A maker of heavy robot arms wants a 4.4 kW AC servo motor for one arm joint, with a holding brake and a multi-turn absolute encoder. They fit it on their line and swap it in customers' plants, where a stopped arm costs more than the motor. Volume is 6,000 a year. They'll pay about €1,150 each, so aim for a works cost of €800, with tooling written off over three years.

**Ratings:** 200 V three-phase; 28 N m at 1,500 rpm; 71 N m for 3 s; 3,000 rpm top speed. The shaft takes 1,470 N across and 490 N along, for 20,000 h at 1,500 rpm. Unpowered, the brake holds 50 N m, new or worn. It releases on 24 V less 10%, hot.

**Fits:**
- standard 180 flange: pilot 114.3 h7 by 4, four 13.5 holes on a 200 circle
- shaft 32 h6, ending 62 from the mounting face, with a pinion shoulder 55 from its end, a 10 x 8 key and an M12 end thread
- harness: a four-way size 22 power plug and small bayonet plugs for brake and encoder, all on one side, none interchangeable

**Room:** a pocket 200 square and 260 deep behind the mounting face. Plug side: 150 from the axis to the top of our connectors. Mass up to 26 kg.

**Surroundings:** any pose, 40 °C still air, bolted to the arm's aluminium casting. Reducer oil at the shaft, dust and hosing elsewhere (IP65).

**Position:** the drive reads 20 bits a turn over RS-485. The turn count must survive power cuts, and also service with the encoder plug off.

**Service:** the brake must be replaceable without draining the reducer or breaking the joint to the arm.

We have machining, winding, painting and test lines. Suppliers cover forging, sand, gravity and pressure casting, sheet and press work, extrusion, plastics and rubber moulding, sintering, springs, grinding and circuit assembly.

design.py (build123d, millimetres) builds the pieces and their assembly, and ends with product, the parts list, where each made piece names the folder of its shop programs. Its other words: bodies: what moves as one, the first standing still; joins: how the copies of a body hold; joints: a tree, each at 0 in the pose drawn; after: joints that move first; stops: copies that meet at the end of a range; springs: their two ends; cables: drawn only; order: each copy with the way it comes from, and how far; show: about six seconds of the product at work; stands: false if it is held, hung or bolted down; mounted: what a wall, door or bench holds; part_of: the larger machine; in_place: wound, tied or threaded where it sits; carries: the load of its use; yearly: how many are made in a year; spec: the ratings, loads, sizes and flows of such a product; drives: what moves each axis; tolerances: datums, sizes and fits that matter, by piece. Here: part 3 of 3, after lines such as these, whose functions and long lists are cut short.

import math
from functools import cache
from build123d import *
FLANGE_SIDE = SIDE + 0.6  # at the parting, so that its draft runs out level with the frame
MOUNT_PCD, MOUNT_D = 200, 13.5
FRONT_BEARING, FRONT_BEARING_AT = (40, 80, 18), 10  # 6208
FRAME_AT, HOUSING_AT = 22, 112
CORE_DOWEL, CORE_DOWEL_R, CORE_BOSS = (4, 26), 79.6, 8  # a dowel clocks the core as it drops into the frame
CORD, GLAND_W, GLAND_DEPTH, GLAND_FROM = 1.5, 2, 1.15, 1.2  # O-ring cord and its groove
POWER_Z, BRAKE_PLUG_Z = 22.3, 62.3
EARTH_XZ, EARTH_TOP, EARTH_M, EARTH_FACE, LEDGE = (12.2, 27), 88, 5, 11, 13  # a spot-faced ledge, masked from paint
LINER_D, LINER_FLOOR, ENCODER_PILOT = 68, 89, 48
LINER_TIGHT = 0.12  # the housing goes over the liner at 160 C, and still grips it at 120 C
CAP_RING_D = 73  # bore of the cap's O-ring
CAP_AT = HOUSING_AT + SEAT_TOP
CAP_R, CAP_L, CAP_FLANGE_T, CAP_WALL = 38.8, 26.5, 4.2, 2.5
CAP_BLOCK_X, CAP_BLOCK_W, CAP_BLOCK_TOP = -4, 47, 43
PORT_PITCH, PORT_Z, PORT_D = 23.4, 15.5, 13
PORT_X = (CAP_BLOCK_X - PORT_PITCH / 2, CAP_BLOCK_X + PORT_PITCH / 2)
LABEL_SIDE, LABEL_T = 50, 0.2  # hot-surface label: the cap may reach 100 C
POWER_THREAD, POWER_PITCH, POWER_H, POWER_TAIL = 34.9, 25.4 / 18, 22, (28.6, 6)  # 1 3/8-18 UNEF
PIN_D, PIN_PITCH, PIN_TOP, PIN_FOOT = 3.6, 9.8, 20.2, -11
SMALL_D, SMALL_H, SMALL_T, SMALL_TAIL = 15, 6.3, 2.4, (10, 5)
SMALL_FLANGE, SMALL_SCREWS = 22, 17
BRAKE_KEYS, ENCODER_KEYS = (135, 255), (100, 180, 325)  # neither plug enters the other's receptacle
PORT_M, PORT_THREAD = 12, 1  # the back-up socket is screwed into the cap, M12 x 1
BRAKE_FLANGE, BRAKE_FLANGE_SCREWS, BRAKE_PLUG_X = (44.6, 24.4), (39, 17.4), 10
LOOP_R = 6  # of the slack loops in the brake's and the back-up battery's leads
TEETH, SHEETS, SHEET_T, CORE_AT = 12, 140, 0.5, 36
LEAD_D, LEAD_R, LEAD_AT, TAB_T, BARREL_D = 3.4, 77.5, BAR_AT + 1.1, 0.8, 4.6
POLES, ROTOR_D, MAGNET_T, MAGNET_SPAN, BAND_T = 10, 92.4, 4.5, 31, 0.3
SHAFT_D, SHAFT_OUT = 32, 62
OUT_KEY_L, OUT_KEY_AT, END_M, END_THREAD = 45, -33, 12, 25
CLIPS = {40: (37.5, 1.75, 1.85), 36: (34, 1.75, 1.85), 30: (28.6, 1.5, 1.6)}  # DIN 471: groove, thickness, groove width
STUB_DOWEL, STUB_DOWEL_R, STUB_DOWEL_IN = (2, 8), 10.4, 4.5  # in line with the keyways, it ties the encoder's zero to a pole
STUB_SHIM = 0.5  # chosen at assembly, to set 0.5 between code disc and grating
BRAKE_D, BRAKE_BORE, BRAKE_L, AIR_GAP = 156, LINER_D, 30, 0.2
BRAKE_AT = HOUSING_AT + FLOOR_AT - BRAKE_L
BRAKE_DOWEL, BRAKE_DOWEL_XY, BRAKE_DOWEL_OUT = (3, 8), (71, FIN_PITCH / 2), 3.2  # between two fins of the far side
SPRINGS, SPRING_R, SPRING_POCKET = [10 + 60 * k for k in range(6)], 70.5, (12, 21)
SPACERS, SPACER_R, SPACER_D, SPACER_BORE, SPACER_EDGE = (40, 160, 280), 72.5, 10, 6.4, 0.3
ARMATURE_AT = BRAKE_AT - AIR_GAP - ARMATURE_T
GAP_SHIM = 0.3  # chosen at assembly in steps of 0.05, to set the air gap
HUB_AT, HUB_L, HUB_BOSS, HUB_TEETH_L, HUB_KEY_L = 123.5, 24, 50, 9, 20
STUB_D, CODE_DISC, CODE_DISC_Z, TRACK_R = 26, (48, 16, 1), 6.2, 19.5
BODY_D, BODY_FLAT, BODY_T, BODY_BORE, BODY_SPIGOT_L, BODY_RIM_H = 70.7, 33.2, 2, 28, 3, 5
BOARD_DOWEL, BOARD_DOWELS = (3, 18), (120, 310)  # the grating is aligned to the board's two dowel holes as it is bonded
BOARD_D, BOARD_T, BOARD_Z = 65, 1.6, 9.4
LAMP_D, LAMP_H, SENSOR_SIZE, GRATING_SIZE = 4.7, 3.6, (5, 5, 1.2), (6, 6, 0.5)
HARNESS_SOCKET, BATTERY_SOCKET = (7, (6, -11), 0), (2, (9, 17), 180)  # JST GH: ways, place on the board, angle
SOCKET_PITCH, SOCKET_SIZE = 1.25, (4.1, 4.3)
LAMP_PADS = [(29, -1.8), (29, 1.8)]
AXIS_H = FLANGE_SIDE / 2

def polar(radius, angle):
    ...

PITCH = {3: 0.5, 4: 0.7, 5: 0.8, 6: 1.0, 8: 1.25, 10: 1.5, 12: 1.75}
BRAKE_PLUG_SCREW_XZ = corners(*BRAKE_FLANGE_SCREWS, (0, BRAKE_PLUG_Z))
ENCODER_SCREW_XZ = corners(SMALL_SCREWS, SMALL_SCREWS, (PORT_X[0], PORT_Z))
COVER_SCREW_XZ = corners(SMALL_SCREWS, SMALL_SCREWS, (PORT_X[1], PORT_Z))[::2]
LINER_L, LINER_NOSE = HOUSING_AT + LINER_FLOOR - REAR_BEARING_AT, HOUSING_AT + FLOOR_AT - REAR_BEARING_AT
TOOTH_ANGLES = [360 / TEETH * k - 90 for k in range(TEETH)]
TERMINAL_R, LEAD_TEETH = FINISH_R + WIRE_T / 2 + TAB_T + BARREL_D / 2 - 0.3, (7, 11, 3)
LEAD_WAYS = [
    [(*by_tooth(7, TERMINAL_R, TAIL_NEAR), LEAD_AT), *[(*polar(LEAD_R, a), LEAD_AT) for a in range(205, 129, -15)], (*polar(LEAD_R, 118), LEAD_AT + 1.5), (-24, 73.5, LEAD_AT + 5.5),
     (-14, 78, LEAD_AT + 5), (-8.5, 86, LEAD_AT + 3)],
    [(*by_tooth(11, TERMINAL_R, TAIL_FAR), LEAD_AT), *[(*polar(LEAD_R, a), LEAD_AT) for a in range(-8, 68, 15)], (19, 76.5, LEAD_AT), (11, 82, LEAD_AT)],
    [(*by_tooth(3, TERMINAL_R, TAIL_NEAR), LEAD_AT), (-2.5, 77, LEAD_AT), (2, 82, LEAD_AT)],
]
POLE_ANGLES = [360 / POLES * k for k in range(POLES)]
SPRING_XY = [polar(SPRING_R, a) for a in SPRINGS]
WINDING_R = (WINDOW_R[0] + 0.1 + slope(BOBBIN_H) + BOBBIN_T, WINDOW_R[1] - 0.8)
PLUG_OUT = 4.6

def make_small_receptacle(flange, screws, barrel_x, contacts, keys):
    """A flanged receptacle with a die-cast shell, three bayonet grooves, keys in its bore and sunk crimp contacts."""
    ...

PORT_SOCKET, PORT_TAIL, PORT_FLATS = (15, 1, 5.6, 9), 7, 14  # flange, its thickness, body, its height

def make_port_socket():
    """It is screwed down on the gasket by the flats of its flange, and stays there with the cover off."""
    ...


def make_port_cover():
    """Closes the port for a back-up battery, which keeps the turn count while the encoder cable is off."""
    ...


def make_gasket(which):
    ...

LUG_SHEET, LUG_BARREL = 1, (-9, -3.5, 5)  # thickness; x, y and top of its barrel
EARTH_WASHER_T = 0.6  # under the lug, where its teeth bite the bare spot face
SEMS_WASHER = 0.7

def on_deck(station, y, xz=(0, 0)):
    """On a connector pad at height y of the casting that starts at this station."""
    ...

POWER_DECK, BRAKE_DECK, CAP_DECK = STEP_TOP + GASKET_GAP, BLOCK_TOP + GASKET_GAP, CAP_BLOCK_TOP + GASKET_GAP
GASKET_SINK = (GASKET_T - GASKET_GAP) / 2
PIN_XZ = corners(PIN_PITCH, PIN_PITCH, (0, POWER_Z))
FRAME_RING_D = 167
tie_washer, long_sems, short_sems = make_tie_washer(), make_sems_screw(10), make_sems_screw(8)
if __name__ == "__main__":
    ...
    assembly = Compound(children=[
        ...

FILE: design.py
        *[on_deck(HOUSING_AT, BRAKE_DECK + SMALL_T, xz) * long_sems for xz in BRAKE_PLUG_SCREW_XZ],  # Receptacle screw
        on_deck(CAP_AT, CAP_BLOCK_TOP - GASKET_SINK, (CAP_BLOCK_X, PORT_Z)) * make_gasket("encoder"),  # Encoder gasket-1
        on_deck(CAP_AT, CAP_DECK, (PORT_X[0], PORT_Z)) * make_small_receptacle((SMALL_FLANGE,) * 2, (SMALL_SCREWS,) * 2, 0, 7, ENCODER_KEYS),  # Encoder receptacle-1
        on_deck(CAP_AT, CAP_DECK, (PORT_X[1], PORT_Z)) * make_port_socket(),  # Port socket-1
        on_deck(CAP_AT, CAP_DECK, (PORT_X[1], PORT_Z)) * make_port_cover(),  # Port cover-1
        *[on_deck(CAP_AT, CAP_DECK + SMALL_T, xz) * short_sems for xz in ENCODER_SCREW_XZ + COVER_SCREW_XZ],  # Port screw
    ])


# ================================================================ Product

FRONT, REAR, UP = [-1, 0, 0], [1, 0, 0], [0, 0, 1]
BLACK = "#1b1d22 paint"


def copies(name, count):
    return [f"{name}-{k + 1}" for k in range(count)]


def put(names, way=REAR, travel=30):
    return {"put": [names] if isinstance(names, str) else names, "from": way, "travel": travel}


def first(name):
    return {"put": [name]}


def group(name, *steps):
    return {"group": name, "steps": list(steps)}


def stack(name):
    """Laminations with a bonding varnish, stacked on an arbor and baked."""
    names = copies(name, SHEETS)
    return group(name + "s", first(names[0]), *[put(n, REAR, 2) for n in names[1:]])


def outward(angle, sign=1):
    return [0, *polar(sign, angle)]


def made(folder, material, finish, **more):
    return {"folder": folder, "material": material, "finish": finish, **more}


def bought(name, finish, **more):
    return {"bought": name, "finish": finish, **more}


def sems(length):
    return bought(f"pan head screw M3x{length} with captive spring washer", "zinc steel", material="steel", grams=1,
                  threads=[{"male": True, "d": 3, "pitch": PITCH[3], "from": [0, 0, 0], "to": [0, 0, SEMS_WASHER - length]}])


def spot(x, y, station, way=None):
    """A cable point on the standing body, given as the pieces are drawn."""
    return ["stator", [station, x, AXIS_H + y], *([[way[2], way[0], way[1]]] if way else [])]


def cable(d, colour, *points):
    return {"d": d, "finish": f"{colour} plastic", "through": list(points)}


def coil_on(tooth):
    return f"Coil-{(tooth + TOOTH_ANGLES.index(0)) % TEETH + 1}"


def phase_lead(colour, k, pin, *rise):
    """From its terminal, through the resin and the housing's window, to its pin."""
    return cable(LEAD_D, colour, *[spot(*point) for point in (*LEAD_WAYS[k], *rise)], pin_foot(pin))


def pin_foot(k):
    return spot(PIN_XZ[k][0], POWER_DECK + PIN_FOOT, HOUSING_AT + PIN_XZ[k][1], (0, 1, 0))


def harness_wire(colour, k):
    """From the encoder receptacle, in a slack loop over the board, to its way of the plug."""
    ways, (x, y), _ = HARNESS_SOCKET
    off, z = (k - (ways - 1) / 2) * SOCKET_PITCH, CAP_AT + BOARD_Z + BOARD_T + 2
    turn_x, turn_y = (PORT_X[0] + x) / 2, y - PLUG_OUT - 1
    return cable(0.9, colour, spot(PORT_X[0] - off, CAP_DECK - SMALL_TAIL[1], CAP_AT + PORT_Z, (0, -1, 0)), spot(PORT_X[0] - off, 26, CAP_AT + PORT_Z + 1),
                 spot(PORT_X[0] - off, 8, z + 7), spot(PORT_X[0] - off, turn_y + 4, z + 7, (0, -1, 0)), spot(turn_x, turn_y - 7.5 - off, z + 3, (1, 0, -0.3)), spot(x + off, y - PLUG_OUT, z, (0, 1, 0)))


def backup_wire(colour, side):
    """From the port socket, in a slack loop over the board that lets the cap stand off while its plug goes in. Side 1 is the battery's plus."""
    _, (x, y), _ = BATTERY_SOCKET
    off, z, mouth = side * SOCKET_PITCH / 2, CAP_AT + BOARD_Z + BOARD_T + 2, y + PLUG_OUT
    out, back, turn = PORT_X[1], PORT_X[1] + 2 * LOOP_R, y - LOOP_R
    return cable(0.9, colour, spot(out + off, CAP_DECK - PORT_TAIL, CAP_AT + PORT_Z, (0, -1, 0)), spot(out + off, mouth + 2, z + 6), spot(out + off, turn, z + 7, (0, -1, 0)),
                 spot(out + LOOP_R, turn - LOOP_R + off, z + 7, (1, 0, 0)), spot(back - off, turn, z + 6, (0, 1, -0.2)), spot(back - off, mouth + 1, z + 2, (0, 1, -0.3)),
                 spot((back + x) / 2, mouth + LOOP_R - off, z + 0.3, (-1, 0, 0)), spot(x + off, mouth, z, (0, -1, 0)))


def brake_lead(side):
    """From the winding, in a slack loop through its pocket that lets the contact out above the pad, to the brake receptacle."""
    off, root, z = side * 1.2, BRAKE_AT + 11, HOUSING_AT + BRAKE_PLUG_Z
    rim, tail, turn = BRAKE_D / 2, BRAKE_DECK - SMALL_TAIL[1], -BRAKE_PLUG_X
    return cable(1.6, "blue", spot(off, WINDING_R[1], root, (0, 1, 0)), spot(off, rim + 1, root, (0, 1, 0)), spot(turn + 2, rim + 9 + off, root, (-1, 0, 0)),
                 spot(turn - LOOP_R, rim + 9 + off, z, (0, 0, 1)), spot(turn + 2, rim + 9 + off, 2 * z - root, (1, 0, 0)), spot(1, rim + 10 + off, z + 3.5, (1, 0.2, -0.6)),
                 spot(BRAKE_PLUG_X - side * 2, tail, z, (0, 1, 0)))

# Supplies, all from the robot's cabinet, which holds their fuses, the motor's overload trip and the brake's varistor.
# Its stop button cuts the first two, and the springs then close the brake:
#   200 V three-phase from the servo drive, 30 A rated, 90 A peak for 3 s (71 N m with hot magnets and saturated teeth): power pins 1, 2 and 4 (size 8, 46 A lasting), leads of 4 mm2, to the three phases in star
#   24 V, 1.6 A from the drive's brake output: brake receptacle, two leads, to the brake winding
#   5 V, 0.15 A from the drive's encoder input, with its RS-485 pair, the 3.6 V battery pair and the shield: encoder receptacle, seven wires, to J1 of the board
#   3.6 V from a back-up battery while the encoder cable is off: port socket, two wires, to J2 of the board
#   The lamp hangs on J3 of the board. Power pin 3 is earth, 4 mm2, screwed to the rear housing.
# Each lead ends in a crimp contact that clicks into its keyed receptacle, and comes out again with a release tool.
# The power leads are cut 30 longer than drawn for this, and the slack lies on the floor of their pocket
CABLES = [
    phase_lead("red", 0, 0),
    phase_lead("white", 1, 1, (7, 91, LEAD_AT + 3.5)),
    phase_lead("black", 2, 3, (1.5, 88, LEAD_AT + 4), (-3, 93.5, LEAD_AT + 11)),
    cable(LEAD_D, "green", spot(EARTH_XZ[0] + LUG_BARREL[0], EARTH_TOP + EARTH_WASHER_T + LUG_BARREL[2], HOUSING_AT + EARTH_XZ[1] - LUG_BARREL[1]), pin_foot(2)[:2]),
    *[brake_lead(side) for side in (-1, 1)],
    *[harness_wire(colour, k) for k, colour in enumerate(("red", "black", "blue", "white", "orange", "brown", "green"))],
    backup_wire("orange", 1),
    backup_wire("brown", -1),
    *[cable(0.7, colour, spot(TRACK_R + LAMP_D / 2 - 0.2, y / 2, CAP_AT + BODY_T + 1, (1, 0, 0)), spot(x - 3.4, y * 0.8, CAP_AT + BODY_T + 1, (1, 0, 0)), spot(x, y, CAP_AT + BODY_T + 4.4, (0, 0, 1)), spot(x, y, CAP_AT + BOARD_Z))
      for (x, y), colour in zip(LAMP_PADS, ("red", "black"))],
]

STARS, YOKES, ROTOR_SHEETS = (copies(f"{name} lamination", SHEETS) for name in ("Star", "Yoke", "Rotor"))
MAGNETS = copies("Magnet", POLES)
WELDS = {"Star bar-1": (0, 4, 8), **{f"Lead terminal-{k + 1}": (tooth,) for k, tooth in enumerate(LEAD_TEETH)},  # the teeth whose tails each one joins
         **{f"Pair link-{2 * k + n + 1}": (4 * k + 6 * n, 4 * k + 6 * n + 1) for k in range(3) for n in range(2)}, **{f"Long link-{k + 1}": (4 * k + 1, 4 * k + 6) for k in range(3)}}
ELECTRICAL_STEEL = "electrical steel M400-50A"
POWER_UNIT = "MS3452 22-22P box receptacle, 4 rear-release crimp pins, 46 A 500 V"
FRONT_UNIT, REAR_UNIT = "deep-groove ball bearing 6208-2RS, 40 x 80 x 18, dynamic load rating at least 32.5 kN", "deep-groove ball bearing 6206-2RS, 30 x 62 x 16"
RATED_TORQUE, PEAK_TORQUE, TOP_RPM, BRAKE_PULL, SHAFT_LOAD = 28, 71, 3000, 3300, 1470  # the brake's pull is that of the hot coil across the new gap

product = {
    "name": "4.4 kW robot-axis AC servo motor with brake and absolute encoder",
    "yearly": 6000,
    "pieces": {
        "Front flange": made("front_flange", "aluminium A380", BLACK),
        "Frame": made("frame", "aluminium 6063-T6", BLACK),
        "Rear housing": made("rear_housing", "aluminium A380", BLACK),
        "Encoder cap": made("encoder_cap", "aluminium A380", BLACK),
        "Star lamination": made("star_lamination", ELECTRICAL_STEEL, "steel"),
        "Yoke lamination": made("yoke_lamination", ELECTRICAL_STEEL, "steel"),
        "Rotor lamination": made("rotor_lamination", ELECTRICAL_STEEL, "steel"),
        "Coil": made("coil", "copper", "copper"),
        "Inner insulator": made("inner_insulator", "PPS-GF40", "#e6dfc8 plastic"),
        "Outer insulator": made("outer_insulator", "PPS-GF40", "#e6dfc8 plastic"),
        "Ring carrier": made("ring_carrier", "PPS-GF40", "#e6dfc8 plastic"),
        "Pair link": made("pair_link", "copper", "copper"),
        "Long link": made("long_link", "copper", "copper"),
        "Star bar": made("star_bar", "copper", "copper"),
        "Shaft": made("shaft", "alloy steel 42CrMo4", "steel"),
        "Balance ring": made("balance_ring", "stainless steel 304", "stainless steel"),
        "Clamp plate": made("clamp_plate", "mild steel S235", "zinc steel"),
        "Bearing liner": made("bearing_liner", "steel C45", "steel"),
        "Brake hub": made("brake_hub", "steel C45", "steel"),
        "Brake body": made("brake_body", "mild steel S235", "zinc steel"),
        "Brake bobbin": made("brake_bobbin", "PBT-GF30 V0", "#2a48b0 plastic"),
        "Brake spring": made("brake_spring", "spring steel", "blackened steel"),
        "Armature": made("armature", "mild steel S235", "blackened steel"),
        "Brake disc": made("brake_disc", "stainless steel 430", "stainless steel"),
        "Brake lining": made("brake_lining", "bakelite", "#8a4a32 plastic"),  # a filled phenolic friction compound
        "Brake spacer": made("brake_spacer", "free-cutting steel 11SMnPb30", "zinc steel"),
        "Brake cover": made("brake_cover", "mild steel S235", "blackened steel"),
        "Encoder stub": made("encoder_stub", "stainless steel 303", "stainless steel"),
        "Encoder body": made("encoder_body", "PPS-GF40", "#3a3028 plastic"),
        "Encoder board": made("encoder_board", "FR4", "green plastic"),
        "Port cover": made("port_cover", "PBT-GF30", "#1b1d22 plastic"),
        "Power gasket": made("power_gasket", "rubber NBR", "black rubber"),
        "Brake gasket": made("brake_gasket", "rubber NBR", "black rubber"),
        "Encoder gasket": made("encoder_gasket", "rubber NBR", "black rubber"),

        "Magnet": bought("sintered NdFeB arc magnet N42UH, 69.4 x 26 x 4.5", "nickel", material="neodymium", grams=62),
        "Magnet band": bought("glass-fibre banding tape, 0.3 thick", "#c9b875 plastic", material="glass fibre", grams=13),
        "Tooth paper": bought("self-adhesive aramid paper tape 19 x 0.13", "#efe9d2 plastic", material="paper", grams=0.4),
        "Brake winding": bought("enamelled copper wire 0.56 mm, 630 turns, 15.4 ohms: brake coil 24 V 37 W", "copper", material="copper", grams=485),
        "Potting": bought("heat-conducting epoxy potting resin, class H, 0.8 W/m K", "#3a3a3c plastic", material="epoxy", grams=600),
        "Lead terminal": bought("crimp terminal with weld tab, 4 to 6 mm2", "tin", material="copper", grams=1),
        **{name: bought("ISO2338 {}x{}".format(*size), "steel") for name, size in (("Core dowel", CORE_DOWEL), ("Brake dowel", BRAKE_DOWEL), ("Board dowel", BOARD_DOWEL), ("Stub dowel", STUB_DOWEL))},
        "Front bearing inner ring": bought(FRONT_UNIT, "steel", material="steel", grams=190),
        "Front bearing outer ring": bought(FRONT_UNIT, "steel", material="steel", grams=180),
        "Rear bearing inner ring": bought(REAR_UNIT, "steel", material="steel", grams=100),
        "Rear bearing outer ring": bought(REAR_UNIT, "steel", material="steel", grams=100),
        "Wave washer": bought("wave spring washer 61 x 51 x 0.5, 4 waves, 4 high when free", "blackened steel", material="spring steel", grams=3.5, flexible=True),
        "Oil seal": bought("radial shaft seal TC 38 x 52 x 7, double lip, FKM", "#4a3228 rubber", material="rubber FKM", grams=14),
        "Frame O-ring": bought(f"ORING {FRAME_RING_D}x{CORD}", "black rubber"),
        "Cap O-ring": bought(f"ORING {CAP_RING_D}x{CORD}", "black rubber"),
        **{name: bought(f"circlip DIN 471 {d} x {CLIPS[d][1]}", "blackened steel", material="spring steel", grams=round(d / 7), flexible=True)
           for name, d in (("Front circlip", 40), ("Hub circlip", 36), ("Rear circlip", 30))},
        "Output key": bought(f"parallel key DIN 6885 A 10 x 8 x {OUT_KEY_L}", "steel", material="steel C45", grams=27),
        "Hub key": bought(f"parallel key DIN 6885 A 10 x 8 x {HUB_KEY_L}", "steel", material="steel C45", grams=11),
        "Front frame screw": bought("ISO4762 M10x30", "#55585a paint"),
        "Rear frame screw": bought("ISO4762 M10x35", "#55585a paint"),
        "Spring washer": bought("spring washer DIN 7980 10, 16 x 10.2 x 2.5", "#55585a paint", material="spring steel", grams=2.3),
        "Clamp screw seal": bought("sealing washer DIN 7603 A 5 x 9 x 1", "copper", material="copper", grams=0.36),
        "Brake screw seal": bought("sealing washer DIN 7603 A 6 x 10 x 1", "copper", material="copper", grams=0.42),
        "Air gap shim": bought(f"precision shim washer 6 x 10 x {GAP_SHIM}", "steel", material="steel", grams=0.12),
        "Stub shim": bought(f"shim ring DIN 988 12 x 18 x {STUB_SHIM}", "steel", material="steel", grams=0.55),
        "Earth washer": bought("toothed lock washer DIN 6797 A 5.3", "zinc steel", material="spring steel", grams=0.25),
        "Clamp screw": bought("ISO4762 M5x30", "blackened steel"),
        "Brake cover screw": bought("ISO4762 M6x30", "zinc steel"),
        "Brake mounting screw": bought("ISO4762 M6x16", "blackened steel"),
        "Cap screw": bought("ISO4762 M3x10", "blackened steel"),
        "Board screw": bought("ISO4762 M3x16", "zinc steel"),
        "Stub screw": bought("ISO4762 M4x20", "stainless steel"),
        "Earth screw": bought("ISO4762 M5x10", "zinc steel"),
        "Receptacle screw": sems(10),
        "Port screw": sems(8),
        "Earth lug": bought("crimp ring terminal M5, 4 to 6 mm2, right angle", "tin", material="copper", grams=1.7),
        "Power receptacle": bought(POWER_UNIT, "#2c3036 paint", material="aluminium", grams=42),
        "Power pin": bought(POWER_UNIT, "silver", material="brass", grams=3),
        "Brake receptacle": bought("keyed flanged bayonet receptacle, die-cast shell, 2 crimp pins, 5 A 250 V", "#3a3f47 paint", material="aluminium", grams=10),
        "Encoder receptacle": bought("keyed flanged bayonet receptacle, die-cast shell, 7 crimp pins, 1 A 50 V", "#3a3f47 paint", material="aluminium", grams=6),
        "Port socket": bought("keyed screw-in panel socket M12 x 1, 2 pins, 1 A", "nickel", material="brass", grams=5,
                              threads=[{"male": True, "d": PORT_M, "pitch": PORT_THREAD, "from": [0, 0, 0], "to": [0, 0, -PORT_TAIL]}]),
        "Harness socket": bought("JST SM07B-GHS-TB header, 1 A", "#e6dfc8 plastic", material="PA6", grams=0.4),
        "Harness plug": bought("JST GHR-07V-S plug, 1 A", "white plastic", material="PBT", grams=0.2),
        "Back-up socket": bought("JST SM02B-GHS-TB header, 1 A", "#e6dfc8 plastic", material="PA6", grams=0.2),
        "Back-up plug": bought("JST GHR-02V-S plug, 1 A", "white plastic", material="PBT", grams=0.1),
        "Code disc": bought("chrome-on-glass code disc 48 x 16 x 1, 2048 lines with absolute tracks", "clear", material="glass", grams=4),
        "Grating": bought("chrome-on-glass reticle 6 x 6 x 0.5", "clear", material="glass", grams=0.05),
        "Photodiode array": bought("photodiode array chip with amplifiers, QFN-32, 3.3 V 15 mA, to 125 C", "black plastic", material="epoxy", grams=0.1),
        "Encoder lamp": bought("collimated infrared LED 850 nm, 1.5 V 20 mA, with leads", "gold", material="steel", grams=0.3),
        "Turn magnet": bought("ring magnet 18 x 10 x 1.5, magnetised across", "#303030 plastic", material="ferrite", grams=1.3),
        "Heat label": bought(f"hot-surface warning label ISO 7010 W017, triangle of side {LABEL_SIDE}, self-adhesive aluminium foil, to 150 C", "#e8b800 paint", material="aluminium", grams=0.6),
    },
    "bodies": {
        "stator": ["Front flange-1"],
        # The lined disc floats on the hub's teeth, and backs off its cover when the brake lifts
        "rotor": ["Shaft-1", *ROTOR_SHEETS, *MAGNETS, "Magnet band-1", *copies("Balance ring", 2), "Output key-1", "Front bearing inner ring-1", "Front circlip-1",
                  "Rear bearing inner ring-1", "Rear circlip-1", "Brake hub-1", "Hub key-1", "Hub circlip-1", "Brake disc-1", *copies("Brake lining", 2),
                  "Stub dowel-1", "Stub shim-1", "Encoder stub-1", "Stub screw-1", "Code disc-1", "Turn magnet-1"],
        "armature": ["Armature-1"],
    },
    "joins": [
        *[[a, b, "glue"] for sheets in (STARS, YOKES, ROTOR_SHEETS) for a, b in zip(sheets, sheets[1:])],
        *[[star, yoke, "press"] for star, yoke in zip(STARS, YOKES)],
        *[[yoke, "Frame-1", "press"] for yoke in YOKES],
        *[[name, "Shaft-1", "press"] for name in (*ROTOR_SHEETS, *copies("Balance ring", 2), "Front bearing inner ring-1", "Rear bearing inner ring-1", "Output key-1", "Stub dowel-1", "Encoder stub-1")],
        # The brake's dowel goes in with retaining compound, which holds it and seals its hole through the wall
        ["Core dowel-1", "Frame-1", "press"], *[[dowel, "Rear housing-1", "press"] for dowel in ("Brake dowel-1", *copies("Board dowel", 2))],
        *[[bar, coil_on(tooth), "weld"] for bar, teeth in WELDS.items() for tooth in teeth],
        *[[name, "Potting-1", "glue"] for name in (*copies("Coil", TEETH), *copies("Inner insulator", TEETH), *copies("Outer insulator", TEETH), "Ring carrier-1", YOKES[0], YOKES[-1])],
        ["Balance ring-1", ROTOR_SHEETS[0], "glue"], ["Balance ring-2", ROTOR_SHEETS[-1], "glue"],
        # Papers and magnets are bonded to every lamination, and the band binds all ten magnets
        *[[paper, STARS[SHEETS // 2], "glue"] for paper in copies("Tooth paper", TEETH)],
        *[[magnet, ROTOR_SHEETS[SHEETS // 2], "glue"] for magnet in MAGNETS],
        ["Magnet band-1", "Magnet-1", "tie"],
        *[[clip, "Shaft-1", "snap"] for clip in ("Front circlip-1", "Hub circlip-1", "Rear circlip-1")],
        ["Oil seal-1", "Front flange-1", "press"], ["Bearing liner-1", "Rear housing-1", "press"],
        *[[lining, "Brake disc-1", "glue"] for lining in copies("Brake lining", 2)],
        ["Brake bobbin-1", "Brake body-1", "glue"], ["Brake bobbin-2", "Brake bobbin-1", "glue"], ["Brake winding-1", "Brake bobbin-1", "linked"],
        ["Code disc-1", "Encoder stub-1", "glue"], ["Turn magnet-1", "Encoder stub-1", "glue"], ["Encoder lamp-1", "Encoder body-1", "glue"],
        ["Grating-1", "Photodiode array-1", "glue"], ["Heat label-1", "Encoder cap-1", "glue"],
        *[[part, "Encoder board-1", "solder"] for part in ("Photodiode array-1", "Harness socket-1", "Back-up socket-1")],
        ["Harness plug-1", "Harness socket-1", "press"], ["Back-up plug-1", "Back-up socket-1", "press"],  # they also latch
    ],
    "joints": [
        {"name": "shaft", "type": "hinge", "on": "stator", "moves": "rotor", "at": [FRONT_BEARING_AT + FRONT_BEARING[2] / 2, 0, AXIS_H], "axis": REAR, "after": {"brake": AIR_GAP}},
        {"name": "brake", "type": "slide", "on": "stator", "moves": "armature", "at": [ARMATURE_AT, 0, AXIS_H], "axis": REAR, "range": [0, AIR_GAP]},
    ],
    "stops": [{"joint": "brake", "at": 0, "between": ["Armature-1", "Brake lining-2"]}, {"joint": "brake", "at": AIR_GAP, "between": ["Armature-1", "Brake body-1"]}],
    "springs": [{"copy": f"Brake spring-{k + 1}", "from": ["armature", spot(*xy, BRAKE_AT - AIR_GAP)[1]], "to": spot(*xy, BRAKE_AT + SPRING_POCKET[1])} for k, xy in enumerate(SPRING_XY)],
    "drives": [{"joint": "shaft", "by": ["Coil-1", "Magnet-1"], "rated": RATED_TORQUE, "peak": PEAK_TORQUE, "speed": TOP_RPM * 6, "brake": True}],
    "cables": CABLES,
    "order": [
        stack("Rotor lamination"),
        group("rotor", first("Shaft-1"), put("Balance ring-1", REAR, 175), put("@Rotor laminations", REAR, 170),
              *[put(name, outward(a), 10) for name, a in zip(MAGNETS, POLE_ANGLES)], {"put": ["Magnet band-1"], "in_place": "wound"}, put("Balance ring-2", REAR, 100),
              put("Hub key-1", outward(0), 6), put("Brake hub-1", REAR, 80), put("Hub circlip-1", REAR, 60),
              # Each bearing is pressed on by its inner ring, with the shaft's other end on the anvil
              put(["Rear bearing inner ring-1", "Rear bearing outer ring-1"], REAR, 25), put("Rear circlip-1", REAR, 8),
              put("Clamp plate-1", FRONT, 100), put(["Front bearing inner ring-1", "Front bearing outer ring-1"], FRONT, 95), put("Front circlip-1", FRONT, 75), put("Stub dowel-1", REAR, 8)),
        stack("Star lamination"),
        stack("Yoke lamination"),
        *[group(f"coil {k + 1}", first(f"Coil-{k + 1}"), put(f"Inner insulator-{k + 1}", outward(a, -1), 12), put(f"Outer insulator-{k + 1}", outward(a), 12)) for k, a in enumerate(TOOTH_ANGLES)],
        group("wound core", first("@Star laminations"), {"put": copies("Tooth paper", TEETH), "in_place": "wound"},
              *[put(f"@coil {k + 1}", outward(a), 25) for k, a in enumerate(TOOTH_ANGLES)], put("@Yoke laminations", FRONT, 90),
              put(list(WELDS), REAR, 8), put("Ring carrier-1", REAR, 6), {"put": ["Potting-1"], "in_place": "poured"}),
        group("stator", first("Frame-1"), put("Core dowel-1", FRONT, 30), put("@wound core", REAR, 100),
              put("Frame O-ring-1", FRONT, 8), put("Frame O-ring-2", REAR, 20)),
        group("brake coil", first("Brake bobbin-1"), put("Brake bobbin-2", FRONT, 5), {"put": ["Brake winding-1"], "in_place": "wound"}),
        group("lined disc", first("Brake disc-1"), put("Brake lining-1", FRONT, 5), put("Brake lining-2", REAR, 5)),
        # The brake is closed over a toothed arbor in its bore, which centres the disc; the springs keep it so
        group("brake", first("Brake body-1"), put("@brake coil", FRONT, 25), put(copies("Brake spring", len(SPRINGS)), FRONT, 25), put("Armature-1", FRONT, 10),
              put(copies("Brake spacer", len(SPACERS)), FRONT, 20), put(copies("Air gap shim", len(SPACERS)), FRONT, 5),
              put("@lined disc", FRONT, 10), put("Brake cover-1", FRONT, 10), put(copies("Brake cover screw", len(SPACERS)), FRONT, 35)),
        group("rear end", first("Rear housing-1"), put("Bearing liner-1", FRONT, 95), put("Wave washer-1", FRONT, 95), put("Brake dowel-1", REAR, 15), put(copies("Board dowel", 2), REAR, 20),
              put("@brake", FRONT, 80), put(copies("Brake screw seal", 3), REAR, 20), put(copies("Brake mounting screw", 3), REAR, 35),
              put("Brake gasket-1", UP, 15), put("Brake receptacle-1", UP, 20), put(copies("Receptacle screw", 8)[4:], UP, 35)),
        group("code wheel", first("Encoder stub-1"), put("Code disc-1", REAR, 5), put("Turn magnet-1", REAR, 5)),
        group("board", first("Encoder board-1"), put("Photodiode array-1", FRONT, 5), put("Grating-1", FRONT, 5), put(["Harness socket-1", "Back-up socket-1"], REAR, 5)),
        group("cap", first("Encoder cap-1"), put("Heat label-1", REAR, 5), put("Encoder gasket-1", UP, 5), put(["Encoder receptacle-1", "Port socket-1"], UP, 10), put("Port cover-1", UP, 12),
              put(copies("Port screw", 6)[:4], UP, 25), put(copies("Port screw", 6)[4:], UP, 25)),
        first("Front flange-1"),
        put("@rotor", REAR, 95),
        put(copies("Clamp screw seal", 4), FRONT, 12),
        put(copies("Clamp screw", 4), FRONT, 40),
        put("@stator", REAR, 190),
        put(copies("Front frame screw", 4), FRONT, 40),
        # The bearing enters the liner 12 before the teeth meet; the brake is powered, and the shaft is turned until they mesh
        put("@rear end", REAR, 95),
        put(copies("Spring washer", 4), REAR, 90),
        put(copies("Rear frame screw", 4), REAR, 120),
        put("Earth washer-1", UP, 30),
        put("Earth lug-1", UP, 30),
        put("Earth screw-1", UP, 40),
        put("Power gasket-1", UP, 15),
        put(["Power receptacle-1", *copies("Power pin", 4)], UP, 15),
        put(copies("Receptacle screw", 8)[:4], UP, 35),
        put("Stub shim-1", REAR, 8),
        put("Encoder body-1", REAR, 18),
        put("Encoder lamp-1", REAR, 10),
        put("@code wheel", REAR, 22),
        put("Stub screw-1", REAR, 28),
        put("@board", REAR, 8),
        put(copies("Board screw", 3), REAR, 22),
        # With the rotor locked by direct current, the last fraction of the commutation zero is stored in the board
        put("Harness plug-1", outward(270), 6),
        put("Back-up plug-1", outward(90), 6),
        put("Cap O-ring-1", REAR, 20),
        put("@cap", REAR, 20),
        put(copies("Cap screw", 4), REAR, 35),
        put("Oil seal-1", FRONT, 70),
        put("Output key-1", outward(0), 8),
    ],
    "show": [
        {"move": {"brake": AIR_GAP}, "seconds": 0.4},
        {"move": {"shaft": 1080}, "seconds": 2.6},
        {"move": {"shaft": 900}, "seconds": 0.8},
        {"move": {"shaft": 0}, "seconds": 2},
        {"move": {"brake": 0}, "seconds": 0.4},
    ],
    "tolerances": {"Bearing liner": {"features": [{"at": [(LINER_D + LINER_TIGHT) / 2, 0, LINER_L / 2], "size": [-0.02, 0]}]}},
    "carries": [{"on": ["Shaft-1"], "newtons": SHAFT_LOAD}],
    "stands": False,
    "mounted": ["Front flange-1"],
    "part_of": "industrial robot arm",
    "spec": {
        "grams": 23000,
        "size": [SHAFT_OUT + CAP_AT + CAP_L, FLANGE_SIDE, AXIS_H + POWER_DECK + POWER_H],
        "mates": [["Front flange-1", f"PCD {MOUNT_PCD}"], ["Shaft-1", f"M{END_M}"]],
        "volts": 200,
        "watts": 4400,
        "work": [{"drive": "brake", "by": "motor", "out": "brake", "travel": AIR_GAP, "rated": BRAKE_PULL}],  # by the brake's own coil
        "loads": [{"joint": "shaft", "newton_metres": PEAK_TORQUE}, {"on": "Shaft-1", "newtons": 490, "way": REAR, "at": [-SHAFT_OUT, 0, AXIS_H]}],
    },
}
